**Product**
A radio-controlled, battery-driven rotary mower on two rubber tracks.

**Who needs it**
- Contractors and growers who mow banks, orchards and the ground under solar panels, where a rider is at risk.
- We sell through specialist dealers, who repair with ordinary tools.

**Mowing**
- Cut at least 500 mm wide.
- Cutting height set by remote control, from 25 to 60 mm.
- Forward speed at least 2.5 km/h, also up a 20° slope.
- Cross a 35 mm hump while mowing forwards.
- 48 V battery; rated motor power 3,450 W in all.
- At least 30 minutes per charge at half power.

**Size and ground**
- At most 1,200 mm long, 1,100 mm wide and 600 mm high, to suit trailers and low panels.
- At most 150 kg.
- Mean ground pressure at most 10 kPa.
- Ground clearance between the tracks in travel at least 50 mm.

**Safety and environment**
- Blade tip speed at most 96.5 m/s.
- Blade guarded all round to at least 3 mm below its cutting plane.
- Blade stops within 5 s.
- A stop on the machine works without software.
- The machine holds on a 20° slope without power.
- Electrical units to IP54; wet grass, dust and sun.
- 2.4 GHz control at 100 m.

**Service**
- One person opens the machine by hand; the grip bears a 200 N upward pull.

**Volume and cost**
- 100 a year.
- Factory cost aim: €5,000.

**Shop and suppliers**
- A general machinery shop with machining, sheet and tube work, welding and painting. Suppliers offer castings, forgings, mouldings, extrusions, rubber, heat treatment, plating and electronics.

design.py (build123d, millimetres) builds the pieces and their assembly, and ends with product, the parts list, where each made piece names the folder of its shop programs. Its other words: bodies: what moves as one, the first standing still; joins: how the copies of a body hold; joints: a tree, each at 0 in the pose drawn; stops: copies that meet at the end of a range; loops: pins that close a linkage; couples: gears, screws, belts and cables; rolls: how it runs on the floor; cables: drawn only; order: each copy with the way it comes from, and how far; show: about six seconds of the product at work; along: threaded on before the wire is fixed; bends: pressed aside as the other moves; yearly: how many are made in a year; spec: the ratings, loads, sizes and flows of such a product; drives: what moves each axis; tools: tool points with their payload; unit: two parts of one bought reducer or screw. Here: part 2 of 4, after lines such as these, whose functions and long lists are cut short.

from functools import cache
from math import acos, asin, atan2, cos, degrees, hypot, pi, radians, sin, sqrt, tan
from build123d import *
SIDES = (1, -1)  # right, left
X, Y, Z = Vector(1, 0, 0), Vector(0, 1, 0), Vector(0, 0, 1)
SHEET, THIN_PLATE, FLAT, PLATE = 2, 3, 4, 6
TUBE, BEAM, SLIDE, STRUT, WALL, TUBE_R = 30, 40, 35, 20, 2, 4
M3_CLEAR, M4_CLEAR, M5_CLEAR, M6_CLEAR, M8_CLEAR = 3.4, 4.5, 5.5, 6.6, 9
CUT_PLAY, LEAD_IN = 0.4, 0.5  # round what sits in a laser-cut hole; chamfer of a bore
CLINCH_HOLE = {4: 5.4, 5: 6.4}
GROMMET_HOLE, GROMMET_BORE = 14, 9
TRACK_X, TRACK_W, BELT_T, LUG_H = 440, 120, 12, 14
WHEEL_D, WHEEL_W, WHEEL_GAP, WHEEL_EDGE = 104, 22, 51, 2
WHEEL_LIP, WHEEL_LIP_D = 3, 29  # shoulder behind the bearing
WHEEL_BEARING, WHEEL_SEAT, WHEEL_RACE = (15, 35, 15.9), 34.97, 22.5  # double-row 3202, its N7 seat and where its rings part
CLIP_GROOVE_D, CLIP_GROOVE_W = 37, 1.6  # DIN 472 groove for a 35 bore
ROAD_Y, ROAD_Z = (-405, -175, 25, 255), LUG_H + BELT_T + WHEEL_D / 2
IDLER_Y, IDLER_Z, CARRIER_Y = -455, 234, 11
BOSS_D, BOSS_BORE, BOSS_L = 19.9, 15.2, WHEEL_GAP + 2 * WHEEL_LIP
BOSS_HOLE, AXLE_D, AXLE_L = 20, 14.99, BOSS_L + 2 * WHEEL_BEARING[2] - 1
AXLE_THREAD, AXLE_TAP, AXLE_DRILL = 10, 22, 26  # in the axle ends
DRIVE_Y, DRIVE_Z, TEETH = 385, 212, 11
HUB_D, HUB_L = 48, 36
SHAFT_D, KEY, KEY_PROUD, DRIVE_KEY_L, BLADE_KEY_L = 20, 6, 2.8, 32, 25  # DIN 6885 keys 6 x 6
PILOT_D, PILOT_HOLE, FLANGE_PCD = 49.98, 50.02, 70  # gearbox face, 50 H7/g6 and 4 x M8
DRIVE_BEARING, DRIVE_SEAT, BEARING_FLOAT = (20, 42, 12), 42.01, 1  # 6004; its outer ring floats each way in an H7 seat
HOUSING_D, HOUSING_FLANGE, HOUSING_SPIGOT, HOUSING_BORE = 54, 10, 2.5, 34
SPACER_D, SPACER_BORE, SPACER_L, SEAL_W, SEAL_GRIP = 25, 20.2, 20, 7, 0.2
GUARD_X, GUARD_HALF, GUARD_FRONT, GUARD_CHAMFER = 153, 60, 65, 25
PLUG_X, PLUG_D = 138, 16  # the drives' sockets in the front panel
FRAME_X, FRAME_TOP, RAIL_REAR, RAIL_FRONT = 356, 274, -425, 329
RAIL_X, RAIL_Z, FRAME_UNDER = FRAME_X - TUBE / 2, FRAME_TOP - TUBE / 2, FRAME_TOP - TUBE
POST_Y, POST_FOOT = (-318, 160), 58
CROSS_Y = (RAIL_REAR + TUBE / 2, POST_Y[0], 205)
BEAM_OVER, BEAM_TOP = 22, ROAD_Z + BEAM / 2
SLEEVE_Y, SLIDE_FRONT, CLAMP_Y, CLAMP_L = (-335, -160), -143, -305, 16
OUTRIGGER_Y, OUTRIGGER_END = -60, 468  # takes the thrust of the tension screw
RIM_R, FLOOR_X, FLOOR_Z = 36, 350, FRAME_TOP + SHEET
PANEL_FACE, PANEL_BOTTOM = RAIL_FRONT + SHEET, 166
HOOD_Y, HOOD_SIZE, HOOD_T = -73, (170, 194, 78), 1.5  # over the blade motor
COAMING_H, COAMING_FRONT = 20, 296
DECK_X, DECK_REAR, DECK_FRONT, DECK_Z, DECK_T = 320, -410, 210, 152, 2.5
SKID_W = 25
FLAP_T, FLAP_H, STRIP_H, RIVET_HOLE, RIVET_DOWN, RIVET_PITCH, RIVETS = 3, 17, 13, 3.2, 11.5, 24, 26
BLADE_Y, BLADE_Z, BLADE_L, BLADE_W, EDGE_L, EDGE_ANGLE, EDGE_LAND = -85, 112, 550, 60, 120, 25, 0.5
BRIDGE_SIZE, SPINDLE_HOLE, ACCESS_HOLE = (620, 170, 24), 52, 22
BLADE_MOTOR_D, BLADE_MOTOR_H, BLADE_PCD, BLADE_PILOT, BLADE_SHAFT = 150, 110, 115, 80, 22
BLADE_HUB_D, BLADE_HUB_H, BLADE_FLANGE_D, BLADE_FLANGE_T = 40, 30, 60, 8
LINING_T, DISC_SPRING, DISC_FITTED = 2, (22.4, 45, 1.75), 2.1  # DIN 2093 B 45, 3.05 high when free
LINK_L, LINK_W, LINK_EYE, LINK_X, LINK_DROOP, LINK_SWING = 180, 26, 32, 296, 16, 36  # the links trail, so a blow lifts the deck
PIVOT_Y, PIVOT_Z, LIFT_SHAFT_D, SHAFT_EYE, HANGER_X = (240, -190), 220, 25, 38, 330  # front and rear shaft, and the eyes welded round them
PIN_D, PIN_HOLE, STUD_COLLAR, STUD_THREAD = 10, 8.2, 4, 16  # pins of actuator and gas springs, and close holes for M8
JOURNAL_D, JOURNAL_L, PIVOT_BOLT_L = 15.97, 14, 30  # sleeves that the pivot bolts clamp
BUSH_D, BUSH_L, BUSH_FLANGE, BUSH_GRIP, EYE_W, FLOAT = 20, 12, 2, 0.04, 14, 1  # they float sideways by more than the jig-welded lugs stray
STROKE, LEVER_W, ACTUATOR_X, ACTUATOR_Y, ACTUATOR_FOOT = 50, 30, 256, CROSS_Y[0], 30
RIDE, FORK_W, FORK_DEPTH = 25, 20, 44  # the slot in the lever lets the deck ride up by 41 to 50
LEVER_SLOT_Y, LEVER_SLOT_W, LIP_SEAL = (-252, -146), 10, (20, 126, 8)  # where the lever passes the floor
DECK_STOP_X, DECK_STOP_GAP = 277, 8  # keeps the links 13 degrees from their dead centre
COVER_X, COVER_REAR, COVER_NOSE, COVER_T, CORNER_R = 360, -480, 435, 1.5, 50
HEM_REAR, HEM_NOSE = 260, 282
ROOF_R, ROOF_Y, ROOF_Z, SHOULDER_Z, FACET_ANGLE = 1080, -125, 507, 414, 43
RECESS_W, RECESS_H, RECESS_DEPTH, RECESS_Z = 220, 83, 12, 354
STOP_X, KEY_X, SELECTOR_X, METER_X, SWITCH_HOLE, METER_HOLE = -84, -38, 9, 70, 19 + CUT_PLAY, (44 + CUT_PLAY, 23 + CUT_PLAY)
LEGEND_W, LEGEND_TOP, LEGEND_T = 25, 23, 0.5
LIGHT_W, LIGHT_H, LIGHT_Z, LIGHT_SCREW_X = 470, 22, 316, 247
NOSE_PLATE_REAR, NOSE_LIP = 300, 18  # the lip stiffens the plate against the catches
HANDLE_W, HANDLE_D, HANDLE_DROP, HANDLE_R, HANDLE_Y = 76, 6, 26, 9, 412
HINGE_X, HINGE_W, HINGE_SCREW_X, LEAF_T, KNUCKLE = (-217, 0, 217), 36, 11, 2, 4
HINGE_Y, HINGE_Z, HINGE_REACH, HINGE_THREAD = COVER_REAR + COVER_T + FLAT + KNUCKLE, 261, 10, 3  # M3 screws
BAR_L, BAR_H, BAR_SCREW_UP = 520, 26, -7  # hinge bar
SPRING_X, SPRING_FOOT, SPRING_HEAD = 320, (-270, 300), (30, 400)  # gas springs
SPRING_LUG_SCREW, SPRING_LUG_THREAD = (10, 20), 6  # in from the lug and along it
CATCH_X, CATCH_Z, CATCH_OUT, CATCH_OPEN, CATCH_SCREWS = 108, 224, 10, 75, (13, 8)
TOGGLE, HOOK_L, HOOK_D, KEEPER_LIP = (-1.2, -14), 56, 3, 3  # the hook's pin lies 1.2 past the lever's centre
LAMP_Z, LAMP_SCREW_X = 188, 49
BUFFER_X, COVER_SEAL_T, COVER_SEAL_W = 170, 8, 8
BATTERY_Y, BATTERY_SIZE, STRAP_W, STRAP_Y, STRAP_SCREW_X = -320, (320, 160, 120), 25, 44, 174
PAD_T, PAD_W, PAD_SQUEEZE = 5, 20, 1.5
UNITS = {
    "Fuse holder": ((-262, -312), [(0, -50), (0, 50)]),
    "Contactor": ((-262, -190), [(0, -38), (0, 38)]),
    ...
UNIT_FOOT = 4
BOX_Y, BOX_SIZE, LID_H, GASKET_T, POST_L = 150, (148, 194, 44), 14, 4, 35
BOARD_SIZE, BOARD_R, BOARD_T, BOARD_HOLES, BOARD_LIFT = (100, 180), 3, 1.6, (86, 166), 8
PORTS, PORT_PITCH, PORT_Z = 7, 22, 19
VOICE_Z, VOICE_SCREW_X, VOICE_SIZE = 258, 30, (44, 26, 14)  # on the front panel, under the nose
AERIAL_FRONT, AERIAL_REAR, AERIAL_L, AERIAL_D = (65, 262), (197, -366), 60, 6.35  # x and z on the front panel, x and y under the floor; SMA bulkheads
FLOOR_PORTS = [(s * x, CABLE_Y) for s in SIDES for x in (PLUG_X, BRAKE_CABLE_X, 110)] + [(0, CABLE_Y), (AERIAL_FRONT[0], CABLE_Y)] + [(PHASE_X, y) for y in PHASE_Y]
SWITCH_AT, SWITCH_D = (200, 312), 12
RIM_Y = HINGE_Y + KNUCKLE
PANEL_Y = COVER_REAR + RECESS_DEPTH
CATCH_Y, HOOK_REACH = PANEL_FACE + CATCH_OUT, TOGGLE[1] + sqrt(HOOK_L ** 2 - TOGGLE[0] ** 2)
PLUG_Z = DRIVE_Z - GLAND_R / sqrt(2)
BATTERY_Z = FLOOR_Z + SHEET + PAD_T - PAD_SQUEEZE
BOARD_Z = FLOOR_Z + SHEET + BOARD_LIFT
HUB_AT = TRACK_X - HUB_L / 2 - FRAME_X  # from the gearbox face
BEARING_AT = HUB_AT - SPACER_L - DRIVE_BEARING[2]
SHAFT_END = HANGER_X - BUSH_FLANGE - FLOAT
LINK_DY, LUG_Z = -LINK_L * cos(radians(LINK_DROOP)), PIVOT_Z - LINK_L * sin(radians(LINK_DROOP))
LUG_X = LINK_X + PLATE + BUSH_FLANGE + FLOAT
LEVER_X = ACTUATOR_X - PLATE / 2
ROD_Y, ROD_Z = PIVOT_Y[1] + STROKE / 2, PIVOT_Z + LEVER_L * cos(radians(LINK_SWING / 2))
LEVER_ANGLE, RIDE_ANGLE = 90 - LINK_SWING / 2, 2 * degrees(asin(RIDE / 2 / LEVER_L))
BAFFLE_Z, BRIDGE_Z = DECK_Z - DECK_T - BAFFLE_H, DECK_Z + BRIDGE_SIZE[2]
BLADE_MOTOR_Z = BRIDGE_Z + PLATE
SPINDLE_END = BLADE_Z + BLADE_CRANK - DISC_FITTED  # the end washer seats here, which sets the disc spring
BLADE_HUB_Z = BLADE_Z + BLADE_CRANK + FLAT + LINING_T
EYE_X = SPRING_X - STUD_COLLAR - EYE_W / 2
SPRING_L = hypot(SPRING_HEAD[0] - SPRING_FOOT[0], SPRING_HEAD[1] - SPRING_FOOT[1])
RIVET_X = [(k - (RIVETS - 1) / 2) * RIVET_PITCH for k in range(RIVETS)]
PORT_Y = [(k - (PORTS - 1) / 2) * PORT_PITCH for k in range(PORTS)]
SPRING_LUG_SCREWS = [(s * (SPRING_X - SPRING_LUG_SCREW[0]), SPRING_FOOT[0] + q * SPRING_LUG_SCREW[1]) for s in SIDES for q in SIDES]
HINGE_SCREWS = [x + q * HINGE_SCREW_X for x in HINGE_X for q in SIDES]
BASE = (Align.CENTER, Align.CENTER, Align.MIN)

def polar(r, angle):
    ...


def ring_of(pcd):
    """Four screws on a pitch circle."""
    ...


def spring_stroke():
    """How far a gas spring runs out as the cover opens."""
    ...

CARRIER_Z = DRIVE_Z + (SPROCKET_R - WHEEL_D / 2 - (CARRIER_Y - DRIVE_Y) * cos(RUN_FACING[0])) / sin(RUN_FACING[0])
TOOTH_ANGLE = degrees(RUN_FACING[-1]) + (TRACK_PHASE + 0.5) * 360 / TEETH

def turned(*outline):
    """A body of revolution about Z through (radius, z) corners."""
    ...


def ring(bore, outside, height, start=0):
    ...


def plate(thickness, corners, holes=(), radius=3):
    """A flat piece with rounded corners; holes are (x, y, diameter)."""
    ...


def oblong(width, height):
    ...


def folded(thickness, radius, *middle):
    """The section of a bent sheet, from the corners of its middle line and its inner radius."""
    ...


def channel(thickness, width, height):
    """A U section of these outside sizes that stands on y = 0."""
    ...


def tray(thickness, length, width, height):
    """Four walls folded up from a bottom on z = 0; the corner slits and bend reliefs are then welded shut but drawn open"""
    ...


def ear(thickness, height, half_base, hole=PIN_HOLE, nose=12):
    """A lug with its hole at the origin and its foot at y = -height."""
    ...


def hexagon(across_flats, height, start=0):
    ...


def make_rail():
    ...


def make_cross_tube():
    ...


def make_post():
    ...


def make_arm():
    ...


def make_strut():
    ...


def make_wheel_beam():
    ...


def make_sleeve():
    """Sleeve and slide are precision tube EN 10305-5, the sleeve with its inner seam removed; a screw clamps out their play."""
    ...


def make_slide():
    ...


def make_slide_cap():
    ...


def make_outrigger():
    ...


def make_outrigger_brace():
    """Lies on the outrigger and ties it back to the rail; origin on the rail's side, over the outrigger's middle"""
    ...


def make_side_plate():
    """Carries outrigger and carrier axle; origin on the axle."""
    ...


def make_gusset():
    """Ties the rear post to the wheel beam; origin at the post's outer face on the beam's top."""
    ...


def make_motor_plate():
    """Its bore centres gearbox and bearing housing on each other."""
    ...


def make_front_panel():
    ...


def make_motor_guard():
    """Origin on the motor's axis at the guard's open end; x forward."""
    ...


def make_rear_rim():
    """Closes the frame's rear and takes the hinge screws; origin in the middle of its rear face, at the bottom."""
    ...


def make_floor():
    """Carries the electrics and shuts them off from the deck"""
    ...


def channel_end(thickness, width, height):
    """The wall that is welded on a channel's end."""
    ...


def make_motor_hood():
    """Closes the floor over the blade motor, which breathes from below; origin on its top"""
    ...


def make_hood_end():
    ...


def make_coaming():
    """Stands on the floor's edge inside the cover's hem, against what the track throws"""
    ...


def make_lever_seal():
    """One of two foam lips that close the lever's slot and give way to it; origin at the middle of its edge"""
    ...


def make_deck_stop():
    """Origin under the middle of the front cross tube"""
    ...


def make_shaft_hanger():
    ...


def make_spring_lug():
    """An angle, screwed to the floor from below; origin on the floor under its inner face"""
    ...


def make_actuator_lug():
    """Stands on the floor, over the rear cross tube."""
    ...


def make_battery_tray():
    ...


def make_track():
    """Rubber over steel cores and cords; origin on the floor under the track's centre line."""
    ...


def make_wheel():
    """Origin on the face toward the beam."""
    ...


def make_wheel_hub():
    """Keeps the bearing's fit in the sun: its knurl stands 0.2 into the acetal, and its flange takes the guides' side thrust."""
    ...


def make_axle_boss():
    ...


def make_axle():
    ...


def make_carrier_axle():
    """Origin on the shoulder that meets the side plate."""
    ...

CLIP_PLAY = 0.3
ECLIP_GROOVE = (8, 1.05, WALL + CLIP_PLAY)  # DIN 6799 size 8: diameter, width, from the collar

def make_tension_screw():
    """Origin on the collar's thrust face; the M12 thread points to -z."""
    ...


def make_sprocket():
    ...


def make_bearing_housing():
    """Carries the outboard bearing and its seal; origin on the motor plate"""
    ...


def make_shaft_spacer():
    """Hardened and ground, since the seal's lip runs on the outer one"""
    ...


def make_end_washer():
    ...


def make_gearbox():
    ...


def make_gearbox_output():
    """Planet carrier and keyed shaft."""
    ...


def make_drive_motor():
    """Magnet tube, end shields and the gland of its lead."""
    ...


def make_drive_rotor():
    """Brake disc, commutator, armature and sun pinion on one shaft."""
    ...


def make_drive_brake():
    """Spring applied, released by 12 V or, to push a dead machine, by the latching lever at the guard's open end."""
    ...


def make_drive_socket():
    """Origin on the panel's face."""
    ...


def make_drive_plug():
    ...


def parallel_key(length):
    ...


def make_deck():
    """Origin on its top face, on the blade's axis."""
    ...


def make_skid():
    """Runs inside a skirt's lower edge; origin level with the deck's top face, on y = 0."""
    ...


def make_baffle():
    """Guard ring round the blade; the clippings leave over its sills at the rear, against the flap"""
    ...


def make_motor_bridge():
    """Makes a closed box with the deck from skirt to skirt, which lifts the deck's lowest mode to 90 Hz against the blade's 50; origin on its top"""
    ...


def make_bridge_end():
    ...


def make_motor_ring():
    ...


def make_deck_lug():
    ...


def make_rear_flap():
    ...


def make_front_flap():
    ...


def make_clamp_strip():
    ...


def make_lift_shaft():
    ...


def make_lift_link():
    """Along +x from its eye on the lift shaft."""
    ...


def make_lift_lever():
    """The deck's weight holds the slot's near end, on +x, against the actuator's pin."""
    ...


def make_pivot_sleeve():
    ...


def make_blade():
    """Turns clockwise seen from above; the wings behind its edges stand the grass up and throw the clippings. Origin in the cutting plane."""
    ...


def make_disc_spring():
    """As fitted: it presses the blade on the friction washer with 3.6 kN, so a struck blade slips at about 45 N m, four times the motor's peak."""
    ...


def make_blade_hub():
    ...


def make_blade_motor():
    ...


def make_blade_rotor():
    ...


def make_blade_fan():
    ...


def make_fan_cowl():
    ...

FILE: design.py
def eye(z):
    """The end of a gas spring, which takes a stud along x."""
    with BuildPart() as piece:
        with Locations(Pos(0, 0, z) * Rot(0, 90, 0)):
            add(ring(PIN_D + 0.1, 20, EYE_W, -EYE_W / 2))
    return piece.part


def fork(z, depth):
    """An end of the actuator, for a pin along x at z; its crotch lies depth further along z."""
    way = 1 if depth > 0 else -1
    with BuildPart() as piece:
        with BuildSketch(Plane.YZ):
            with Locations((0, z)):
                Circle(FORK_W / 2)
                with Locations((0, (depth + 6 * way) / 2)):
                    Rectangle(FORK_W, abs(depth) + 6)
                Circle(PIN_D / 2 + 0.05, mode=Mode.SUBTRACT)
        extrude(amount=FORK_W / 2, both=True)
        with Locations((0, 0, z)):
            Box(PLATE + 0.8, 2 * FORK_W, 2 * abs(depth), mode=Mode.SUBTRACT)
    return piece.part


# Lift actuator, bought as one unit; origin on its tail pin, rod along +z, motor toward +y
def make_actuator():
    with BuildPart() as piece:
        add(fork(0, 17))
        with BuildSketch(Plane.XY.offset(22)):
            with Locations((0, 18)):
                SlotCenterToCenter(36, 36, rotation=90)
        extrude(amount=22)
        with BuildSketch(Plane.XY.offset(44)):
            RectangleRounded(34, 28, 6)
        extrude(amount=94)
        with Locations((0, 36, 44)):
            Cylinder(17, 76, align=BASE)
        add(ring(0, 20.1, 94, 46), mode=Mode.SUBTRACT)
    return piece.part


def make_actuator_rod():
    reach = ROD_Y - ACTUATOR_Y
    with BuildPart() as piece:
        add(ring(0, 19.95, 96, reach - FORK_DEPTH - 101))
        add(fork(reach, -FORK_DEPTH))
    return piece.part


def clipped_pin(grip):
    """A pin from z = 0, with the groove for its clip behind what it holds."""
    d, width, _ = ECLIP_GROOVE
    r, end = PIN_D / 2, grip + 4
    with BuildPart() as piece:
        add(turned((0, 0), (r, 0), (r, end - 0.8), (r - 0.8, end), (0, end)))
        add(ring(d, 12, width, grip + CLIP_PLAY), mode=Mode.SUBTRACT)
    return piece.part


def make_clevis_pin():
    with BuildPart() as piece:
        add(clipped_pin(FORK_W))
        add(ring(0, 14, 3, -3))
    return piece.part


# ---- Cover: panels of steel sheet, welded along their open corners, ground and painted ----

def facet_plane(side, depth=0):
    """A side facet, this far under its outer face: x forward, y up the slope."""
    up = Vector(-side * cos(radians(FACET_ANGLE)), 0, sin(radians(FACET_ANGLE)))
    out = Vector(side * sin(radians(FACET_ANGLE)), 0, cos(radians(FACET_ANGLE)))
    return Plane(Vector(side * COVER_X, 0, SHOULDER_Z) - out * depth, x_dir=Y, z_dir=Y.cross(up))


@cache
def cover_room():
    """The room under the cover. Each panel is one of its faces, thickened outward."""
    with BuildPart() as room:
        with BuildSketch():
            with Locations((0, (COVER_REAR + COVER_NOSE) / 2)):
                RectangleRounded(2 * (COVER_X - COVER_T), COVER_NOSE - COVER_REAR - 2 * COVER_T, CORNER_R - COVER_T)
        extrude(amount=ROOF_Z + 10)
        with BuildSketch(Plane.YZ):
            with Locations((ROOF_Y, ROOF_Z - ROOF_R)):
                Circle(ROOF_R - COVER_T)
            Polygon((COVER_REAR, HEM_REAR), (COVER_REAR + CORNER_R, HEM_REAR), (COVER_NOSE - CORNER_R, HEM_NOSE), (COVER_NOSE, HEM_NOSE), (COVER_NOSE, 2 * ROOF_Z), (COVER_REAR, 2 * ROOF_Z), align=None, mode=Mode.INTERSECT)
        extrude(amount=COVER_X, both=True, mode=Mode.INTERSECT)
        split(bisect_by=facet_plane(1, COVER_T), keep=Keep.BOTTOM)
        split(bisect_by=facet_plane(-1, 0).offset(COVER_T), keep=Keep.TOP)
    return room.part


def end_wall(end):
    """The upright wall at the nose (1) or the rear (-1), with its two rolled corners."""
    faces = [f for f in cover_room().faces() if abs(f.normal_at().Z) < 0.001 and end * f.normal_at().Y > 0.1]
    with BuildPart() as piece:
        for face in faces:
            add(Solid.thicken(face, COVER_T))
    return piece.part


def make_rear_wall():
    with BuildPart() as piece:
        add(end_wall(-1))
        with Locations((0, COVER_REAR, RECESS_Z)):
            Box(RECESS_W, 4 * COVER_T, RECESS_H, mode=Mode.SUBTRACT)
    return piece.part


def make_nose_wall():
    with BuildPart() as piece:
        add(end_wall(1))
        with BuildSketch(Plane.XZ.offset(-COVER_NOSE)):
            with Locations((0, LIGHT_Z)):
                Rectangle(LIGHT_W + 0.6, LIGHT_H + 0.6)
                with GridLocations(2 * LIGHT_SCREW_X, 0, 2, 1):
                    Circle(M4_CLEAR / 2)
        extrude(amount=2 * COVER_T, both=True, mode=Mode.SUBTRACT)
    return piece.part


def make_roof():
    with BuildPart() as piece:
        add(Solid.thicken(cover_room().faces().filter_by(GeomType.CYLINDER).sort_by(SortBy.AREA)[-1], COVER_T))
    return piece.part


def flat_panel(plane):
    face = max(cover_room().faces().filter_by(GeomType.PLANE), key=lambda f: f.normal_at().dot(plane.z_dir))
    with BuildPart() as piece:
        extrude(plane.to_local_coords(face), amount=COVER_T, dir=Z)
    return piece.part


def make_side_wall():
    return flat_panel(Plane.YZ.offset(COVER_X - COVER_T))


def make_facet():
    return flat_panel(facet_plane(1, COVER_T))


def make_recess():
    """The switch panel; origin behind its middle, walls along +z."""
    with BuildPart() as piece:
        add(tray(COVER_T, RECESS_W + 2 * COVER_T, RECESS_H + 2 * COVER_T, RECESS_DEPTH))
        with BuildSketch():
            with Locations(*[(x, 0) for x in (STOP_X, KEY_X, SELECTOR_X)]):
                Circle(SWITCH_HOLE / 2)
            with Locations((METER_X, 0)):
                Rectangle(*METER_HOLE)
        extrude(amount=COVER_T, mode=Mode.SUBTRACT)
    return piece.part


def make_nose_plate():
    """Closes the nose from below and carries handle, keepers and buffers; origin on the handle"""
    half, front, rear = COVER_X - COVER_T, COVER_NOSE - COVER_T - HANDLE_Y, NOSE_PLATE_REAR - HANDLE_Y
    with BuildPart() as piece:
        mid = SHEET / 2
        extrude(Plane.YZ * folded(SHEET, SHEET, (rear + mid, NOSE_LIP), (rear + mid, mid), (front, mid)), amount=half, both=True)
        with BuildSketch() as outline:
            Polygon((-half, rear), (half, rear), (half, front), (-half, front), align=None)
            fillet(outline.vertices().group_by(Axis.Y)[-1], CORNER_R - COVER_T)
            with GridLocations(HANDLE_W, 0, 2, 1):
                Circle(M6_CLEAR / 2, mode=Mode.SUBTRACT)
        extrude(amount=NOSE_LIP, mode=Mode.INTERSECT)
    return piece.part


def make_hinge_bar():
    return plate(FLAT, oblong(BAR_L, BAR_H), [(x, BAR_SCREW_UP, HINGE_THREAD) for x in HINGE_SCREWS])


SPRING_EAR_H = SHOULDER_Z + (COVER_X - SPRING_X - FLAT) * tan(radians(FACET_ANGLE)) - COVER_T / cos(radians(FACET_ANGLE)) - SPRING_HEAD[1]


def make_spring_ear():
    return ear(FLAT, SPRING_EAR_H, 60)


def make_keeper():
    """A hook whose lip the catch's bar can't pass until the lever lifts it; origin on that bar."""
    top, seat, half = HEM_NOSE - CATCH_Z - HOOK_REACH, -HOOK_D / 2, HOOK_D / 2 + 0.7
    lip = seat + KEEPER_LIP
    return plate(FLAT, [(-8.7, top), (-8.7, -8), (6, -8), (6, lip), (half, lip), (half, seat), (-half, seat), (-half, top - 4), (10, top - 4), (10, top)], radius=0.4)


def make_cover_seal():
    """Lies along the floor's front edge, where the nose plate squeezes it by 25%; origin on that edge"""
    x, w, back = FLOOR_X, COVER_SEAL_W, NOSE_PLATE_REAR + 2 * SHEET - RAIL_FRONT
    return plate(COVER_SEAL_T, [(-x, 0), (-x, back), (w - x, back), (w - x, -w), (x - w, -w), (x - w, back), (x, back), (x, 0)], radius=1)


HANDLE_THREAD = 11


def make_handle():
    """Origin between its legs, on the nose plate's underside."""
    half = HANDLE_W / 2
    with BuildPart() as piece:
        with BuildLine(Plane.XZ) as path:
            FilletPolyline((-half, HANDLE_THREAD), (-half, -HANDLE_DROP), (half, -HANDLE_DROP), (half, HANDLE_THREAD), radius=HANDLE_R)
        with BuildSketch(Plane((-half, 0, HANDLE_THREAD))):
            Circle(HANDLE_D / 2)
        sweep(path=path.line)
    return piece.part


# ---- Bought fittings of the cover ----

def leaf(way, knuckles):
    """A hinge leaf about the x axis: the fixed one (way 1) hangs down, the other stands up."""
    r, reach = KNUCKLE - 1, HINGE_REACH
    with BuildPart() as piece:
        with Locations((0, way * (KNUCKLE - LEAF_T / 2), -way * (reach + 5) / 2)):
            Box(HINGE_W, LEAF_T, reach + 5)
        with Locations(Rot(0, 90, 0)):
            Cylinder(r + 0.2, HINGE_W, mode=Mode.SUBTRACT)
        for x, length in knuckles:
            with Locations(Pos(x, 0, 0) * Rot(0, 90, 0)):
                Cylinder(r, length)
            with Locations((x, way * (KNUCKLE - LEAF_T / 2), -way * 1.5)):
                Box(length, LEAF_T, 3)
        with Locations(*[Pos(q * HINGE_SCREW_X, 0, -way * reach) * Rot(90, 0, 0) for q in SIDES]):
            Cylinder(M3_CLEAR / 2, 3 * KNUCKLE, mode=Mode.SUBTRACT)
        with Locations(Rot(0, 90, 0)):
            Cylinder(1.5 if way > 0 else 1.55, HINGE_W, mode=Mode.ADD if way > 0 else Mode.SUBTRACT)
    return piece.part


def make_hinge():
    return leaf(1, [(q * HINGE_W / 3, HINGE_W / 3) for q in SIDES])


def make_hinge_leaf():
    return leaf(-1, [(0, HINGE_W / 3 - 0.2)])


# Gas spring; origin on its lower pin, along +z
GLAND_AT = SPRING_L - spring_stroke() - 60


def make_gas_spring():
    top = SPRING_L - 16
    with BuildPart() as piece:
        add(turned((4.05, GLAND_AT), (9, GLAND_AT), (9, top), (4, top), (4, top + 9), (0, top + 9), (0, top - 6), (7.5, top - 6), (7.5, GLAND_AT + 20), (4.05, GLAND_AT + 20)))
        add(eye(SPRING_L))
    return piece.part


def make_gas_spring_rod():
    piston = GLAND_AT + 20 + spring_stroke()
    with BuildPart() as piece:
        add(turned((0, 7), (4, 7), (4, piston), (7.45, piston), (7.45, piston + 10), (0, piston + 10)))
        add(eye(0))
    return piece.part


# Toggle catch, bought as one unit; origin on its lever's pin, which lies along x
def make_catch():
    with BuildPart() as piece:
        with BuildSketch(Plane.XZ.offset(CATCH_OUT)):
            Polygon((-9, -42), (9, -42), (9, -2), (19, 2), (19, 14), (-19, 14), (-19, 2), (-9, -2), align=None)
            with Locations(*[(q * CATCH_SCREWS[0], CATCH_SCREWS[1]) for q in SIDES]):
                Circle(M4_CLEAR / 2, mode=Mode.SUBTRACT)
        extrude(amount=-SHEET)
        with BuildSketch(Plane.YZ):
            Circle(3.5)
            Rectangle(CATCH_OUT - 1, 7, align=(Align.MAX, Align.CENTER))
        extrude(amount=2.5, both=True)
        with Locations(Rot(0, 90, 0)):
            Cylinder(1.5, 11.8)
    return piece.part


def make_catch_lever():
    """Shut, its tail lies on the base; open, its heel does."""
    base = SHEET - CATCH_OUT
    heel = -base / sin(radians(CATCH_OPEN))
    with BuildPart() as piece:
        with BuildSketch(Plane.YZ):
            Polygon((0, heel), (-4.5, 0), (-4.5, -30), (base, -36), (base, -40), (7, -40), (5, -14), (4, 4), align=None)
            with Locations((0, 0), TOGGLE):
                Circle(1.55, mode=Mode.SUBTRACT)
        extrude(amount=5.9, both=True)
        Box(5.4, 20, 18, mode=Mode.SUBTRACT)
    return piece.part


def make_catch_hook():
    """A wire loop that stands on its pin, at the origin."""
    with BuildPart() as piece:
        with BuildSketch(Plane.XZ):
            with Locations((0, HOOK_L / 2)):
                RectangleRounded(12.2 + 2 * HOOK_D, HOOK_L + HOOK_D, HOOK_D + 0.1)
                RectangleRounded(12.2, HOOK_L - HOOK_D, 0.1, mode=Mode.SUBTRACT)
        extrude(amount=HOOK_D / 2, both=True)
        fillet(piece.edges().filter_by(Axis.Y, reverse=True), HOOK_D / 2 - 0.01)
    return piece.part


def make_light_strip():
    """Origin on the nose wall's inner face, lens toward +z."""
    with BuildPart() as piece:
        with Locations((0, 0, -UNIT_FOOT)):
            Box(2 * LIGHT_SCREW_X + 16, LIGHT_H + 8, UNIT_FOOT, align=BASE)
        with Locations((0, 0, -12)):
            Box(LIGHT_W, LIGHT_H + 8, 12, align=BASE)
        Box(LIGHT_W, LIGHT_H, COVER_T - 0.5, align=BASE)
        with GridLocations(2 * LIGHT_SCREW_X, 0, 2, 1):
            Cylinder(M4_CLEAR / 2, 3 * UNIT_FOOT, mode=Mode.SUBTRACT)
    return piece.part


def make_lamp():
    with BuildPart() as piece:
        with BuildSketch():
            RectangleRounded(2 * LAMP_SCREW_X + 14, 32, 6)
            with GridLocations(2 * LAMP_SCREW_X, 0, 2, 1):
                Circle(M4_CLEAR / 2, mode=Mode.SUBTRACT)
        extrude(amount=UNIT_FOOT)
        with BuildSketch():
            RectangleRounded(88, 30, 4)
        extrude(amount=12)
        add(ring(0, 8, 6, -6))
    return piece.part


def make_lamp_lens():
    with BuildPart() as piece:
        with BuildSketch(Plane.XY.offset(12)):
            RectangleRounded(84, 25, 3)
        extrude(amount=2)
        with BuildSketch(Plane.XY.offset(14)):
            with GridLocations(20.5, 0, 4, 1):
                RectangleRounded(19, 22, 2)
        extrude(amount=2, taper=30)
    return piece.part


def switch_body(bezel_d, bezel_h):
    """For a 19 mm panel hole: bezel, threaded barrel and contact block; origin on the panel's face."""
    return turned((0, -42), (8.5, -42), (8.5, -16), (9.5, -16), (9.5, LEGEND_T), (bezel_d / 2, LEGEND_T), (bezel_d / 2, bezel_h - 1), (bezel_d / 2 - 1, bezel_h), (0, bezel_h))


def make_stop_switch():
    return switch_body(23, 8)


def make_stop_ring():
    return ring(SWITCH_HOLE, 42, LEGEND_T)


def make_legend_plate():
    with BuildPart() as piece:
        with BuildSketch():
            Circle(LEGEND_W / 2)
            Rectangle(LEGEND_W, LEGEND_TOP, align=(Align.CENTER, Align.MIN))
            Circle(SWITCH_HOLE / 2, mode=Mode.SUBTRACT)
        extrude(amount=LEGEND_T)
    return piece.part


def make_stop_button():
    return turned((0, 8), (9, 8), (9, 11), (15, 12), (15, 19), (13, 21), (10, 21), (9, 20), (6, 20), (5, 21.5), (0, 22))


def make_key_switch():
    return switch_body(24, 12)


def make_switch_key():
    with BuildPart() as piece:
        add(ring(0, 16, 1, 12))
        with Locations((0, 0, 13)):
            Box(7, 2, 7, align=BASE)
        with BuildSketch(Plane.XZ):
            with Locations((0, 26)):
                RectangleRounded(17, 14, 4)
        extrude(amount=1.5, both=True)
    return piece.part


def make_selector():
    return switch_body(24, 9)


def make_selector_knob():
    with BuildPart() as piece:
        add(ring(0, 21, 5, 9))
        with BuildSketch(Plane.XY.offset(14)):
            with Locations((0, -1.5)):
                RectangleRounded(6, 24, 2)
        extrude(amount=9, taper=4)
    return piece.part


def make_meter():
    width, height = METER_HOLE[0] - CUT_PLAY, METER_HOLE[1] - CUT_PLAY
    with BuildPart() as piece:
        with BuildSketch():
            RectangleRounded(48, 27, 3)
        extrude(amount=3)
        with Locations((0, 0, -14)):
            Box(width, height, 14, align=BASE)
        with Locations((0, 0, 2)):
            Box(36, 12, 1, align=BASE, mode=Mode.SUBTRACT)
        for end in SIDES:  # spring clips
            with BuildSketch(Plane((0, 0, 0), x_dir=end * X, z_dir=-end * Y)):
                Polygon((width / 2, -8), (width / 2 + 0.7, -COVER_T), (width / 2, -COVER_T), align=None)
            extrude(amount=4, both=True)
    return piece.part


def make_meter_display():
    with BuildPart() as piece:
        with Locations((0, 0, 2)):
            Box(36, 12, 0.6, align=BASE)
    return piece.part


# ---- Electrics under the cover ----

def make_battery():
    """13S lithium pack with its protection board."""
    length, width, height = BATTERY_SIZE
    with BuildPart() as piece:
        Box(length, width, height, align=BASE)
        fillet(piece.edges().filter_by(Axis.Y), 4)
        with Locations(*[(x, y, height) for x, y in BATTERY_POLES]):
            Cylinder(9, 5, align=BASE)
            Cylinder(4, 14, align=BASE)
        with Locations((0, 0, height)):  # carrying handle
            Box(120, 20, 24, align=BASE)
            Box(100, 20, 18, align=BASE, mode=Mode.SUBTRACT)
    return piece.part


BATTERY_POLES = [(-130, -16), (-130, 16), (130, 0)]  # plus, minus, charging lead


def foam_frame(length, width, band, thickness):
    with BuildPart() as piece:
        with BuildSketch():
            RectangleRounded(length, width, 3)
            RectangleRounded(length - 2 * band, width - 2 * band, 3, mode=Mode.SUBTRACT)
        extrude(amount=thickness)
    return piece.part


def make_battery_pad():
    """The straps squeeze it by 30%, which keeps them tight."""
    return foam_frame(BATTERY_SIZE[0] - 30, BATTERY_SIZE[1] - 10, PAD_W, PAD_T)


def make_battery_strap():
    half, top, foot = BATTERY_SIZE[0] / 2 + 1.2, BATTERY_Z - FLOOR_Z + BATTERY_SIZE[2] + SHEET / 2, STRAP_SCREW_X + 10
    with BuildPart() as piece:
        extrude(Plane.XZ * folded(SHEET, SHEET, (-foot, SHEET / 2), (-half, SHEET / 2), (-half, top), (half, top), (half, SHEET / 2), (foot, SHEET / 2)), amount=STRAP_W / 2, both=True)
        with GridLocations(2 * STRAP_SCREW_X, 0, 2, 1):
            Cylinder(M5_CLEAR / 2, 4 * SHEET, mode=Mode.SUBTRACT)
    return piece.part


def unit(name, size, studs=(), fins=0):
    """A bought unit on its screw flange: a case of this size, terminal studs (x, y) and cooling fins on top."""
    holes = UNITS[name][1]
    reach = [max(size[k], 2 * max(h[k] for h in holes) + 12) for k in (0, 1)]
    with BuildPart() as piece:
        add(plate(UNIT_FOOT, oblong(*reach), [(*h, M5_CLEAR) for h in holes]))
        with BuildSketch():
            RectangleRounded(size[0], size[1], 3)
        extrude(amount=size[2])
        for x, y in studs:
            with Locations((x, y, size[2])):
                Cylinder(5, 3, align=BASE)
                Cylinder(3, STUD_H, align=BASE)
        if fins:
            with Locations((0, 0, size[2])), GridLocations((size[0] - 10) / (fins - 1), 0, fins, 1):
                Box(2, size[1] - 44, 12, align=BASE)
    return piece.part


STUD_H = 10
CASES = {  # case, terminal studs
    "Fuse holder": ((32, 84, 28), [(0, -30), (0, 30), (0, 0)]),
    "Contactor": ((54, 58, 58), [(0, -18), (18, 12)]),
    "Precharge unit": ((38, 40, 22), [(-10, -12), (10, -12)]),
    "Brake resistor": ((76, 46, 24), []),
    "Distribution block": ((56, 84, 20), [(x, y) for x in (-16, 16) for y in (-30, -10, 10, 30)]),
    "Blade controller": ((104, 120, 38), [(10, -50), (36, -50)]),
    "Drive controller": ((80, 76, 24), [(10, -29), (30, -29), (-28, 29), (28, 29)]),
    "Converter": ((68, 74, 22), []),
    "Charge socket": ((36, 30, 22), []),
    "Receiver": ((44, 28, 14), []),
}


def make_fuse_holder():
    return unit("Fuse holder", *CASES["Fuse holder"])


def make_contactor():
    return unit("Contactor", *CASES["Contactor"])


def make_precharge_unit():
    return unit("Precharge unit", *CASES["Precharge unit"])


def make_brake_resistor():
    return unit("Brake resistor", *CASES["Brake resistor"])


def make_distribution_block():
    return unit("Distribution block", *CASES["Distribution block"])


def make_blade_controller():
    return unit("Blade controller", *CASES["Blade controller"], fins=12)


def make_drive_controller():
    return unit("Drive controller", *CASES["Drive controller"], fins=10)


def make_converter():
    return unit("Converter", *CASES["Converter"], fins=9)


def make_charge_socket():
    with BuildPart() as piece:
        add(unit("Charge socket", *CASES["Charge socket"]))
        with Locations((0, 0, 22)), GridLocations(15, 0, 2, 1):
            Box(12, 14, 24, mode=Mode.SUBTRACT)
    return piece.part


def make_receiver():
    return unit("Receiver", *CASES["Receiver"])


def make_voice_module():
    """Origin on the panel's face; the microphone listens forward, away from the deck."""
    width, height, depth = VOICE_SIZE
    with BuildPart() as piece:
        add(plate(UNIT_FOOT, oblong(2 * VOICE_SCREW_X + 12, height), [(s * VOICE_SCREW_X, 0, M4_CLEAR) for s in SIDES]))
        with BuildSketch():
            RectangleRounded(width, height, 3)
        extrude(amount=depth)
        add(ring(0, 8, 6, -6))
        add(ring(0, 6, 2, depth - 2), mode=Mode.SUBTRACT)  # microphone port
    return piece.part


def make_aerial():
    """Origin on the sheet's outer face."""
    r = AERIAL_D / 2
    return turned((0, -12), (2, -12), (2, -8), (r, -8), (r, 0), (5, 0), (5, 12), (4, AERIAL_L - 2), (2, AERIAL_L), (0, AERIAL_L))


def make_cover_switch():
    """Its plunger stands pressed by the nose plate; origin on the floor's top."""
    r, top = SWITCH_D / 2, HEM_NOSE - FLOOR_Z
    return turned((0, -26), (r - 0.8, -26), (r - 0.8, -12), (r, -12), (r, 0), (r + 2, 0), (r + 2, 2), (3, 2), (3, top), (0, top))


def make_electronics_box():
    with BuildPart() as piece:
        extrude(Plane.XZ * channel(SHEET, BOX_SIZE[0], BOX_SIZE[2]), amount=BOX_SIZE[1] / 2 - SHEET, both=True)
        with GridLocations(*BOARD_HOLES, 2, 2):
            Cylinder(M4_CLEAR / 2, 4 * SHEET, mode=Mode.SUBTRACT)
        with Locations(*[Pos(0, y, PORT_Z) * Rot(0, 90, 0) for y in PORT_Y]):
            Cylinder(GROMMET_HOLE / 2, BOX_SIZE[0], mode=Mode.SUBTRACT)
    return piece.part


def make_box_end():
    return channel_end(SHEET, BOX_SIZE[0], BOX_SIZE[2])


def make_box_lid():
    """Its corners lie outside the gasket."""
    with BuildPart() as piece:
        add(tray(SHEET, BOX_SIZE[0] + 5 * SHEET, BOX_SIZE[1] + 5 * SHEET, LID_H))
        with GridLocations(*BOARD_HOLES, 2, 2):
            Cylinder(M4_CLEAR / 2, 4 * SHEET, mode=Mode.SUBTRACT)
    return piece.part


def make_box_gasket():
    return foam_frame(BOX_SIZE[0] + 1, BOX_SIZE[1] + 1, 8, GASKET_T)


def make_control_board():
    return plate(BOARD_T, oblong(*BOARD_SIZE), [(s * BOARD_HOLES[0] / 2, q * BOARD_HOLES[1] / 2, 4.3) for s in SIDES for q in SIDES], BOARD_R)


# ---- Standard parts ----

def screw(d, length, head_d, head_h, socket, dome=0):
    with BuildPart() as piece:
        add(turned((0, -length), (d / 2 - 0.12 * d, -length), (d / 2, 0.12 * d - length), (d / 2, 0), (head_d / 2, 0), (head_d / 2, head_h - dome - 0.1 * d), (head_d / 2 - dome - 0.1 * d, head_h), (0, head_h)))
        add(hexagon(socket, head_h / 2, head_h / 2), mode=Mode.SUBTRACT)
    return piece.part


def nut(d, across_flats, height, collar=0):
    with BuildPart() as piece:
        add(hexagon(across_flats, height))
        if collar:
            add(ring(d, across_flats - 1, collar, height))
        Cylinder(d / 2, height, align=BASE, mode=Mode.SUBTRACT)
    return piece.part


def flange_bolt(length):
    """DIN 6921 M8."""
    with BuildPart() as piece:
        add(turned((0, -length), (3.4, -length), (4, 0.6 - length), (4, 0), (9, 0), (9, 1.2), (6, 2.4), (0, 2.4)))
        add(hexagon(13, 8))
    return piece.part


def make_wheel_bolt():
    """ISO 7380-2 M10 x 20: its flange covers the face of the bearing's inner ring."""
    r = AXLE_THREAD / 2
    with BuildPart() as piece:
        add(turned((0, -20), (r - 0.8, -20), (r, -19.2), (r, 0), (10.95, 0), (10.95, 2), (8.5, 2), (7.2, 4), (4.5, 5.5), (0, 5.5)))
        add(hexagon(6, 3.5, 2), mode=Mode.SUBTRACT)
    return piece.part


def make_spring_stud():
    """Origin under its hexagon collar, thread toward -z."""
    with BuildPart() as piece:
        add(turned((0, -STUD_THREAD), (3.4, -STUD_THREAD), (4, 0.6 - STUD_THREAD), (4, 0), (0, 0)))
        add(hexagon(14, STUD_COLLAR))
        with Locations((0, 0, STUD_COLLAR)):
            add(clipped_pin(EYE_W))
    return piece.part


def make_clamp_screw():
    with BuildPart() as piece:
        add(turned((0, -CLAMP_L), (3.4, -CLAMP_L), (4, 0.6 - CLAMP_L), (4, 0), (0, 0)))
        add(hexagon(13, 5.3))
    return piece.part


def make_bush():
    """Origin under its flange, which lies toward -z."""
    bore, r, end = JOURNAL_D / 2 + 0.03, (BUSH_D + BUSH_GRIP) / 2, BUSH_L - BUSH_FLANGE
    return turned((bore, -BUSH_FLANGE), (12, -BUSH_FLANGE), (12, 0), (r, 0), (r, end - 0.4), (r - 0.4, end), (bore, end))


def clinch_nut(d, body):
    return turned((d / 2, -0.9), (CLINCH_HOLE[d] / 2, -0.9), (CLINCH_HOLE[d] / 2, 0), (body / 2, 0), (body / 2, 2), (d / 2, 2))


def hex_spacer(length, stud):
    """M4, male below and female above."""
    with BuildPart() as piece:
        add(hexagon(7, length))
        add(ring(0, 4, stud, -stud))
        add(ring(0, 4, 6.5, length - 6.5), mode=Mode.SUBTRACT)
    return piece.part


def make_circlip():
    with BuildPart() as piece:
        with BuildSketch():
            Circle(CLIP_GROOVE_D / 2)
            with Locations((0.5, 0)):
                Circle(15.6, mode=Mode.SUBTRACT)
            with Locations((17, 0)):
                Rectangle(8, 9, mode=Mode.SUBTRACT)
        extrude(amount=1.5)
    return piece.part


def make_e_clip():
    with BuildPart() as piece:
        with BuildSketch():
            Circle(8)
            Circle(4, mode=Mode.SUBTRACT)
            Polygon((0, -3.3), (3, -3.3), (9, -5), (9, 5), (3, 3.3), (0, 3.3), align=None, mode=Mode.SUBTRACT)
        extrude(amount=1)
    return piece.part


def make_rivet():
    grip = DECK_T + FLAP_T + SHEET
    return turned((0, 1.8), (1.6, 1.3), (2.6, 0), (1.5, 0), (1.5, -grip), (2.6, -grip), (1.6, -grip - 1.3), (0, -grip - 1.8))


def make_grommet():
    """For a sheet from z = 0 to 2."""
    hole, lip = GROMMET_HOLE / 2, GROMMET_HOLE / 2 + 1.2
    return turned((GROMMET_BORE / 2, -1.5), (lip - 1, -1.5), (lip, 0), (hole, 0), (hole, SHEET), (lip, SHEET), (lip - 1, SHEET + 1.5), (GROMMET_BORE / 2, SHEET + 1.5))


def make_cable_clip():
    """Snapped shut round a loom that runs along y."""
    with BuildPart() as piece:
        add(plate(1, oblong(20, 20), radius=2))
        with BuildSketch(Plane.XZ):
            with Locations((0, 9.25)):
                RectangleRounded(17, 18.5, 2.5)
            with Locations((0, 9)):
                RectangleRounded(14, 16, 1, mode=Mode.SUBTRACT)
        extrude(amount=5, both=True)
    return piece.part


def make_buffer():
    return turned((0, -10), (8.4, -10), (10, 0), (0, 0))


# ---- Places ----

def at(x, y, z, axis=Z, toward=None):
    """A place whose z points along axis and whose x points toward."""
    return Plane((x, y, z), x_dir=toward or (Y if abs(Vector(axis).X) > 0.9 else X), z_dir=axis).location


def upright(side, x, thickness, y, z, turn=0):
    """For a plate that stands lengthwise with its inner face at x from the middle."""
    return at(x if side > 0 else -x - thickness, y, z, X) * Rot(0, 0, turn)


def drive_axis(side, out, keyed=False):
    """On a track drive's axis, this far out from the gearbox face."""
    return at(side * (FRAME_X + out), DRIVE_Y, DRIVE_Z, side * X, Vector(0, *polar(1, TOOTH_ANGLE)) if keyed else Y)


AXLES = [(s, y, z) for s in SIDES for y, z in [(y, ROAD_Z) for y in ROAD_Y] + [(IDLER_Y, IDLER_Z)]]

WHEEL_SPOTS = [(s * TRACK_X + face * s * WHEEL_GAP / 2, y, z, face * s) for s, y, z in AXLES for face in (1, -1)] + [(s * (TRACK_X - WHEEL_W / 2), CARRIER_Y, CARRIER_Z, s) for s in SIDES]
WHEELS = [at(x, y, z, way * X) for x, y, z, way in WHEEL_SPOTS]
PIVOTS = [(s, y) for y in PIVOT_Y for s in SIDES]
SPRING_WAY = Vector(0, SPRING_HEAD[0] - SPRING_FOOT[0], SPRING_HEAD[1] - SPRING_FOOT[1]).normalized()
SPRINGS = [at(s * EYE_X, *SPRING_FOOT, SPRING_WAY) for s in SIDES]
SPRING_STUDS = [at(s * SPRING_X, y, z, -s * X, -Z) for y, z in (SPRING_FOOT, SPRING_HEAD) for s in SIDES]
# Lift pivots, from the face that each sleeve stands on: the shafts' ends, then the deck's lugs
JOURNALS = [at(s * SHAFT_END, y, PIVOT_Z, s * X) for s, y in PIVOTS] + [at(s * LUG_X, y + LINK_DY, LUG_Z, -s * X) for s, y in PIVOTS]
CLEVISES = [at(ACTUATOR_X - FORK_W / 2, y, ROD_Z, X, -Z) for y in (ROD_Y, ACTUATOR_Y)]
MOTORS = [drive_axis(s, 0) * Rot(0, 0, 90 * (s < 0)) for s in SIDES]  # both glands lie low at the front
SOCKETS = [at(s * PLUG_X, PANEL_FACE, PLUG_Z, Y) for s in SIDES]
AERIALS = [at(AERIAL_FRONT[0], PANEL_FACE, AERIAL_FRONT[1], Y), at(*AERIAL_REAR, FRAME_TOP, -Z)]
LIPS = [(DECK_REAR, -1), (DECK_FRONT, 1)]
GROMMETS = [at(x, y, FRAME_TOP) for x, y in FLOOR_PORTS] + [at(s * BOX_SIZE[0] / 2, BOX_Y + y, FLOOR_Z + PORT_Z, -s * X) for s in SIDES for y in PORT_Y]
LID_Z = BOARD_Z + BOARD_T + POST_L  # the foam gasket is squeezed by 35%
JACK_Y, HOOD_TOP = OUTRIGGER_Y - TUBE / 2, FLOOR_Z + HOOD_SIZE[2]
HOOK_LEAN = degrees(asin(TOGGLE[0] / HOOK_L))
BLADE_AXIS, CATCHES = Pos(0, BLADE_Y, 0), [Pos(s * CATCH_X, CATCH_Y, CATCH_Z) for s in SIDES]


def on_panel(x, out=0):
    return at(x, PANEL_Y - out, RECESS_Z, -Y)


def on_floor(name):
    return Pos(*UNITS[name][0], FLOOR_Z)


def each(piece, places):
    return [place * piece for place in places]


if __name__ == "__main__":
    assembly = Compound(children=[
        *each(make_rail(), [at(s * RAIL_X, RAIL_REAR, RAIL_Z, Y, -s * X) for s in SIDES]),  # Rail
        *each(make_cross_tube(), [at(TUBE - FRAME_X, y, RAIL_Z, X, -Z) for y in CROSS_Y]),  # Cross tube
        *each(make_post(), [at(s * RAIL_X, y, POST_FOOT) for s in SIDES for y in POST_Y]),  # Post
        *each(make_arm(), [at(s * FRAME_X, y, z, s * X, -Z) for s in SIDES for y, z in [(y, BEAM_TOP - TUBE / 2) for y in POST_Y] + [(POST_Y[0], IDLER_Z)]]),  # Arm
        *each(make_strut(), [at(s * TRACK_X, y, BEAM_TOP, (-s, 0, 1), (s, 0, 1)) for s in SIDES for y in POST_Y]),  # Strut
        *each(make_wheel_beam(), [at(s * TRACK_X, ROAD_Y[0] - BEAM_OVER, ROAD_Z, Y) for s in SIDES]),  # Wheel beam
        *each(make_sleeve(), [at(s * TRACK_X, SLEEVE_Y[0], IDLER_Z, Y, s * X) for s in SIDES]),  # Sleeve
        *each(nut(8, 14, 6.5), [at(s * (TRACK_X + BEAM / 2), CLAMP_Y, IDLER_Z, s * X) for s in SIDES]),  # Clamp nut
        *each(make_outrigger(), [at(s * (FRAME_X + PLATE), OUTRIGGER_Y, IDLER_Z, s * X, -Y) for s in SIDES]),  # Outrigger
        *each(make_outrigger_brace(), [at(s * FRAME_X, OUTRIGGER_Y, IDLER_Z + TUBE / 2 + FLAT * (s < 0), s * Z, s * X) for s in SIDES]),  # Outrigger brace
        *each(make_side_plate(), [upright(s, FRAME_X, PLATE, CARRIER_Y, CARRIER_Z) for s in SIDES]),  # Side plate
        *each(make_gusset(), [at(s * FRAME_X, POST_Y[0] - TUBE / 2 - THIN_PLATE * (s < 0), BEAM_TOP, -s * Y, s * X) for s in SIDES]),  # Gusset
        *each(make_motor_plate(), [upright(s, FRAME_X, PLATE, DRIVE_Y, DRIVE_Z) for s in SIDES]),  # Motor plate
        at(0, PANEL_FACE, FRAME_TOP, -Y) * make_front_panel(),  # Front panel-1
        *each(make_motor_guard(), [at(s * GUARD_X, DRIVE_Y, DRIVE_Z, s * X) for s in SIDES]),  # Motor guard
        Location((0, RIM_Y, FRAME_UNDER)) * make_rear_rim(),  # Rear rim-1
        Location((0, 0, FRAME_TOP)) * make_floor(),  # Floor-1
        at(0, HOOD_Y, HOOD_TOP, -Z) * make_motor_hood(),  # Motor hood-1
        *each(make_hood_end(), [at(0, HOOD_Y + q * HOOD_SIZE[1] / 2, HOOD_TOP, q * Y, q * X) for q in SIDES]),  # Hood end
        *each(make_coaming(), [upright(s, FLOOR_X - SHEET, SHEET, (RAIL_REAR + COAMING_FRONT) / 2, FLOOR_Z + COAMING_H / 2) for s in SIDES]),  # Coaming
        *each(make_lever_seal(), [at(ACTUATOR_X, sum(LEVER_SLOT_Y) / 2, FLOOR_Z, Z, s * X) for s in SIDES]),  # Lever seal
        Location((0, RAIL_FRONT, FLOOR_Z)) * make_cover_seal(),  # Cover seal-1
        *each(make_deck_stop(), [upright(s, DECK_STOP_X, PLATE, CROSS_Y[2], FRAME_UNDER) for s in SIDES]),  # Deck stop
        *each(make_shaft_hanger(), [upright(s, HANGER_X, PLATE, y, PIVOT_Z, 180) for s, y in PIVOTS]),  # Shaft hanger
        *each(make_spring_lug(), [at(s * SPRING_X, SPRING_FOOT[0], FLOOR_Z, Z, s * X) for s in SIDES]),  # Spring lug
        *each(screw(SPRING_LUG_THREAD, 8, 10, 6, 5), [at(*p, FRAME_TOP, -Z) for p in SPRING_LUG_SCREWS]),  # Lug screw
        upright(1, LEVER_X, PLATE, ACTUATOR_Y, ROD_Z) * make_actuator_lug(),  # Actuator lug-1
        Location((0, BATTERY_Y, FLOOR_Z)) * make_battery_tray(),  # Battery tray-1
        *each(make_axle_boss(), [at(s * TRACK_X - BOSS_L / 2, y, z, X) for s, y, z in AXLES]),  # Axle boss
        *each(make_carrier_axle(), [at(s * (FRAME_X + PLATE), CARRIER_Y, CARRIER_Z, s * X) for s in SIDES]),  # Carrier axle

        *each(make_slide(), [at(s * TRACK_X, IDLER_Y - BEAM_OVER, IDLER_Z, Y) for s in SIDES]),  # Slide
        *each(make_slide_cap(), [at(s * TRACK_X, SLIDE_FRONT, IDLER_Z, Y) for s in SIDES]),  # Slide cap
        *each(nut(12, 19, 10), [at(s * TRACK_X, SLIDE_FRONT + THIN_PLATE, IDLER_Z, Y) for s in SIDES]),  # Weld nut
        *each(nut(12, 18, 6), [at(s * TRACK_X, SLIDE_FRONT + THIN_PLATE + 10, IDLER_Z, Y) for s in SIDES]),  # Jam nut
        *each(make_tension_screw(), [at(s * TRACK_X, JACK_Y, IDLER_Z, Y) for s in SIDES]),  # Tension screw
        *each(make_e_clip(), [at(s * TRACK_X, JACK_Y + ECLIP_GROOVE[2], IDLER_Z, Y, -s * X) for s in SIDES]),  # Screw clip
        *each(make_clamp_screw(), [at(s * (TRACK_X + SLIDE / 2 + CLAMP_L), CLAMP_Y, IDLER_Z, s * X) for s in SIDES]),  # Clamp screw
        *each(make_axle(), [at(s * TRACK_X - AXLE_L / 2, y, z, X) for s, y, z in AXLES]),  # Axle
        *each(make_wheel(), WHEELS),  # Wheel
        *each(make_wheel_hub(), WHEELS),  # Wheel hub
        *each(ring(WHEEL_RACE, *WHEEL_BEARING[1:]), [w * Pos(0, 0, WHEEL_LIP) for w in WHEELS]),  # Wheel bearing outer
        *each(ring(WHEEL_BEARING[0], WHEEL_RACE, WHEEL_BEARING[2]), [w * Pos(0, 0, WHEEL_LIP) for w in WHEELS]),  # Wheel bearing inner
        *each(make_circlip(), [w * Pos(0, 0, WHEEL_LIP + WHEEL_BEARING[2]) for w in WHEELS]),  # Circlip
        *each(make_wheel_bolt(), [w * Pos(0, 0, WHEEL_LIP + WHEEL_BEARING[2]) for w in WHEELS]),  # Wheel bolt
        *each(make_track(), [Pos(s * TRACK_X, 0, 0) for s in SIDES]),  # Track

        *each(make_gearbox(), [drive_axis(s, 0) for s in SIDES]),  # Gearbox
        *each(make_gearbox_output(), [drive_axis(s, 0, True) for s in SIDES]),  # Gearbox output
        *each(make_drive_motor(), MOTORS),  # Drive motor
        *each(make_drive_rotor(), [drive_axis(s, 0) for s in SIDES]),  # Drive rotor
        *each(make_drive_brake(), MOTORS),  # Drive brake
        *each(make_drive_socket(), SOCKETS),  # Drive socket
        *each(make_drive_plug(), SOCKETS),  # Drive plug
        *each(nut(PLUG_D, 19, 3), [place * Pos(0, 0, -SHEET - 3) for place in SOCKETS]),  # Socket nut
        *each(make_bearing_housing(), [drive_axis(s, PLATE) for s in SIDES]),  # Bearing housing
        *each(screw(8, 30, 13, 8, 6), [drive_axis(s, PLATE + HOUSING_FLANGE) * Pos(*p) for s in SIDES for p in ring_of(FLANGE_PCD)]),  # Gearbox screw
        *each(ring(27, *DRIVE_BEARING[1:]), [drive_axis(s, BEARING_AT) for s in SIDES]),  # Drive bearing outer
        *each(ring(DRIVE_BEARING[0], 27, DRIVE_BEARING[2]), [drive_axis(s, BEARING_AT) for s in SIDES]),  # Drive bearing inner
        *each(ring(SPACER_D, DRIVE_BEARING[1] + SEAL_GRIP, SEAL_W), [drive_axis(s, BEARING_AT + DRIVE_BEARING[2] + BEARING_FLOAT) for s in SIDES]),  # Shaft seal
        *each(make_shaft_spacer(), [drive_axis(s, z - SPACER_L) for s in SIDES for z in (BEARING_AT, HUB_AT)]),  # Shaft spacer
        *each(make_sprocket(), [drive_axis(s, HUB_AT + HUB_L / 2, True) for s in SIDES]),  # Sprocket
        *each(parallel_key(DRIVE_KEY_L), [drive_axis(s, HUB_AT + HUB_L / 2, True) * at(SHAFT_D / 2 - 3.5, 0, 0, X, Z) for s in SIDES]),  # Drive key
        at(0, BLADE_Y + BLADE_SHAFT / 2 - 3.5, BLADE_HUB_Z + BLADE_HUB_H / 2, Y, Z) * parallel_key(BLADE_KEY_L),  # Blade key-1
        *each(make_end_washer(), [drive_axis(s, HUB_AT + HUB_L) for s in SIDES] + [at(0, BLADE_Y, SPINDLE_END, -Z)]),  # End washer
        *each(flange_bolt(20), [drive_axis(s, HUB_AT + HUB_L + FLAT) for s in SIDES] + [at(0, BLADE_Y, SPINDLE_END - FLAT, -Z)]),  # End bolt

        BLADE_AXIS * Pos(0, 0, DECK_Z) * make_deck(),  # Deck-1
        BLADE_AXIS * Pos(0, 0, BAFFLE_Z) * make_baffle(),  # Baffle-1
        *each(make_skid(), [Pos(s * (DECK_X - DECK_T - SKID_W / 2), 0, DECK_Z) for s in SIDES]),  # Skid
        BLADE_AXIS * at(0, 0, BRIDGE_Z, -Z) * make_motor_bridge(),  # Motor bridge-1
        *each(make_bridge_end(), [at(s * BRIDGE_SIZE[0] / 2, BLADE_Y, BRIDGE_Z, s * X, -s * Y) for s in SIDES]),  # Bridge end
        BLADE_AXIS * Pos(0, 0, BRIDGE_Z) * make_motor_ring(),  # Motor ring-1
        *each(make_deck_lug(), [upright(s, LUG_X, PLATE, y + LINK_DY, LUG_Z) for s, y in PIVOTS]),  # Deck lug
        at(0, DECK_REAR, DECK_Z - RIVET_DOWN, -Y) * make_rear_flap(),  # Rear flap-1
        at(0, DECK_FRONT, DECK_Z - RIVET_DOWN, Y, -X) * make_front_flap(),  # Front flap-1
        *each(make_clamp_strip(), [at(0, y + way * FLAP_T, DECK_Z - RIVET_DOWN, way * Y) for y, way in LIPS]),  # Clamp strip
        *each(make_rivet(), [at(x, y + way * (FLAP_T + SHEET), DECK_Z - RIVET_DOWN, way * Y) for y, way in LIPS for x in RIVET_X]),  # Rivet
        BLADE_AXIS * Pos(0, 0, BLADE_MOTOR_Z) * make_blade_motor(),  # Blade motor-1
        BLADE_AXIS * Pos(0, 0, BLADE_MOTOR_Z) * make_blade_rotor(),  # Blade rotor-1
        BLADE_AXIS * Pos(0, 0, BLADE_MOTOR_Z) * make_blade_fan(),  # Blade fan-1
        BLADE_AXIS * Pos(0, 0, BLADE_MOTOR_Z) * make_fan_cowl(),  # Fan cowl-1
        *each(flange_bolt(20), [BLADE_AXIS * at(x, y, BRIDGE_Z - DECK_T, -Z) for x, y in ring_of(BLADE_PCD)]),  # Motor bolt
        BLADE_AXIS * at(0, 0, BLADE_HUB_Z, Z, Y) * make_blade_hub(),  # Blade hub-1
        BLADE_AXIS * Pos(0, 0, BLADE_HUB_Z - LINING_T) * ring(DISC_SPRING[0], BLADE_FLANGE_D, LINING_T),  # Friction washer-1
        BLADE_AXIS * Pos(0, 0, BLADE_Z) * make_blade(),  # Blade-1
        BLADE_AXIS * Pos(0, 0, SPINDLE_END) * make_disc_spring(),  # Disc spring-1
        *each(make_lift_shaft(), [at(0, y, PIVOT_Z, X) for y in PIVOT_Y]),  # Lift shaft
        *each(make_lift_link(), [upright(s, LINK_X, PLATE, y, PIVOT_Z, 180 + LINK_DROOP) for s, y in PIVOTS]),  # Lift link
        upright(1, LEVER_X, PLATE, PIVOT_Y[1], PIVOT_Z, LEVER_ANGLE) * make_lift_lever(),  # Lift lever-1
        *each(make_bush(), [at(s * HANGER_X, y, PIVOT_Z, s * X) for s, y in PIVOTS] + [at(s * (LINK_X + PLATE), y + LINK_DY, LUG_Z, -s * X) for s, y in PIVOTS]),  # Bush
        *each(make_pivot_sleeve(), JOURNALS),  # Pivot sleeve
        *each(flange_bolt(PIVOT_BOLT_L), [place * Pos(0, 0, JOURNAL_L) for place in JOURNALS]),  # Pivot bolt
        *each(make_spring_stud(), SPRING_STUDS),  # Spring stud
        *each(nut(8, 13, 6.8, 2.4), [at(s * (LUG_X + PLATE), y + LINK_DY, LUG_Z, s * X) for s, y in PIVOTS] + [place * at(0, 0, -FLAT, -Z) for place in SPRING_STUDS]),  # Pivot nut
        at(ACTUATOR_X, ACTUATOR_Y, ROD_Z, Y, -X) * make_actuator(),  # Actuator-1
        at(ACTUATOR_X, ACTUATOR_Y, ROD_Z, Y, -X) * make_actuator_rod(),  # Actuator rod-1
        *each(make_clevis_pin(), CLEVISES),  # Clevis pin
        *each(make_e_clip(), [place * Pos(0, 0, FORK_W + CLIP_PLAY) for place in CLEVISES] + [place * Pos(0, 0, STUD_COLLAR + EYE_W + CLIP_PLAY) for place in SPRING_STUDS]),  # Pin clip

        Location() * make_roof(),  # Roof-1
        *each(make_facet(), [facet_plane(1, COVER_T).location, facet_plane(-1).location]),  # Facet
        *each(make_side_wall(), [upright(s, COVER_X - COVER_T, COVER_T, 0, 0) for s in SIDES]),  # Side wall
        Location() * make_rear_wall(),  # Rear wall-1
        Location() * make_nose_wall(),  # Nose wall-1
        on_panel(0, -COVER_T) * make_recess(),  # Recess-1
        Location((0, HANDLE_Y, HEM_NOSE)) * make_nose_plate(),  # Nose plate-1
        at(0, COVER_REAR + COVER_T + FLAT, HINGE_Z + HINGE_REACH - BAR_SCREW_UP, -Y) * make_hinge_bar(),  # Hinge bar-1
        *each(make_spring_ear(), [upright(s, SPRING_X, FLAT, *SPRING_HEAD, 180) for s in SIDES]),  # Spring ear
        *each(make_keeper(), [upright(s, CATCH_X - FLAT / 2, FLAT, CATCH_Y, CATCH_Z + HOOK_REACH) for s in SIDES]),  # Keeper
        Location((0, HANDLE_Y, HEM_NOSE)) * make_handle(),  # Handle-1
        *each(nut(6, 10, 3), [at(s * HANDLE_W / 2, HANDLE_Y, HEM_NOSE, -Z) for s in SIDES]),  # Handle collar
        *each(nut(6, 10, 5.2, 1.8), [at(s * HANDLE_W / 2, HANDLE_Y, HEM_NOSE + SHEET) for s in SIDES]),  # Handle nut
        *each(make_buffer(), [Pos(s * BUFFER_X, DRIVE_Y, HEM_NOSE) for s in SIDES]),  # Buffer
        *each(make_hinge(), [Pos(x, HINGE_Y, HINGE_Z) for x in HINGE_X]),  # Hinge
        *each(make_hinge_leaf(), [Pos(x, HINGE_Y, HINGE_Z) for x in HINGE_X]),  # Hinge leaf
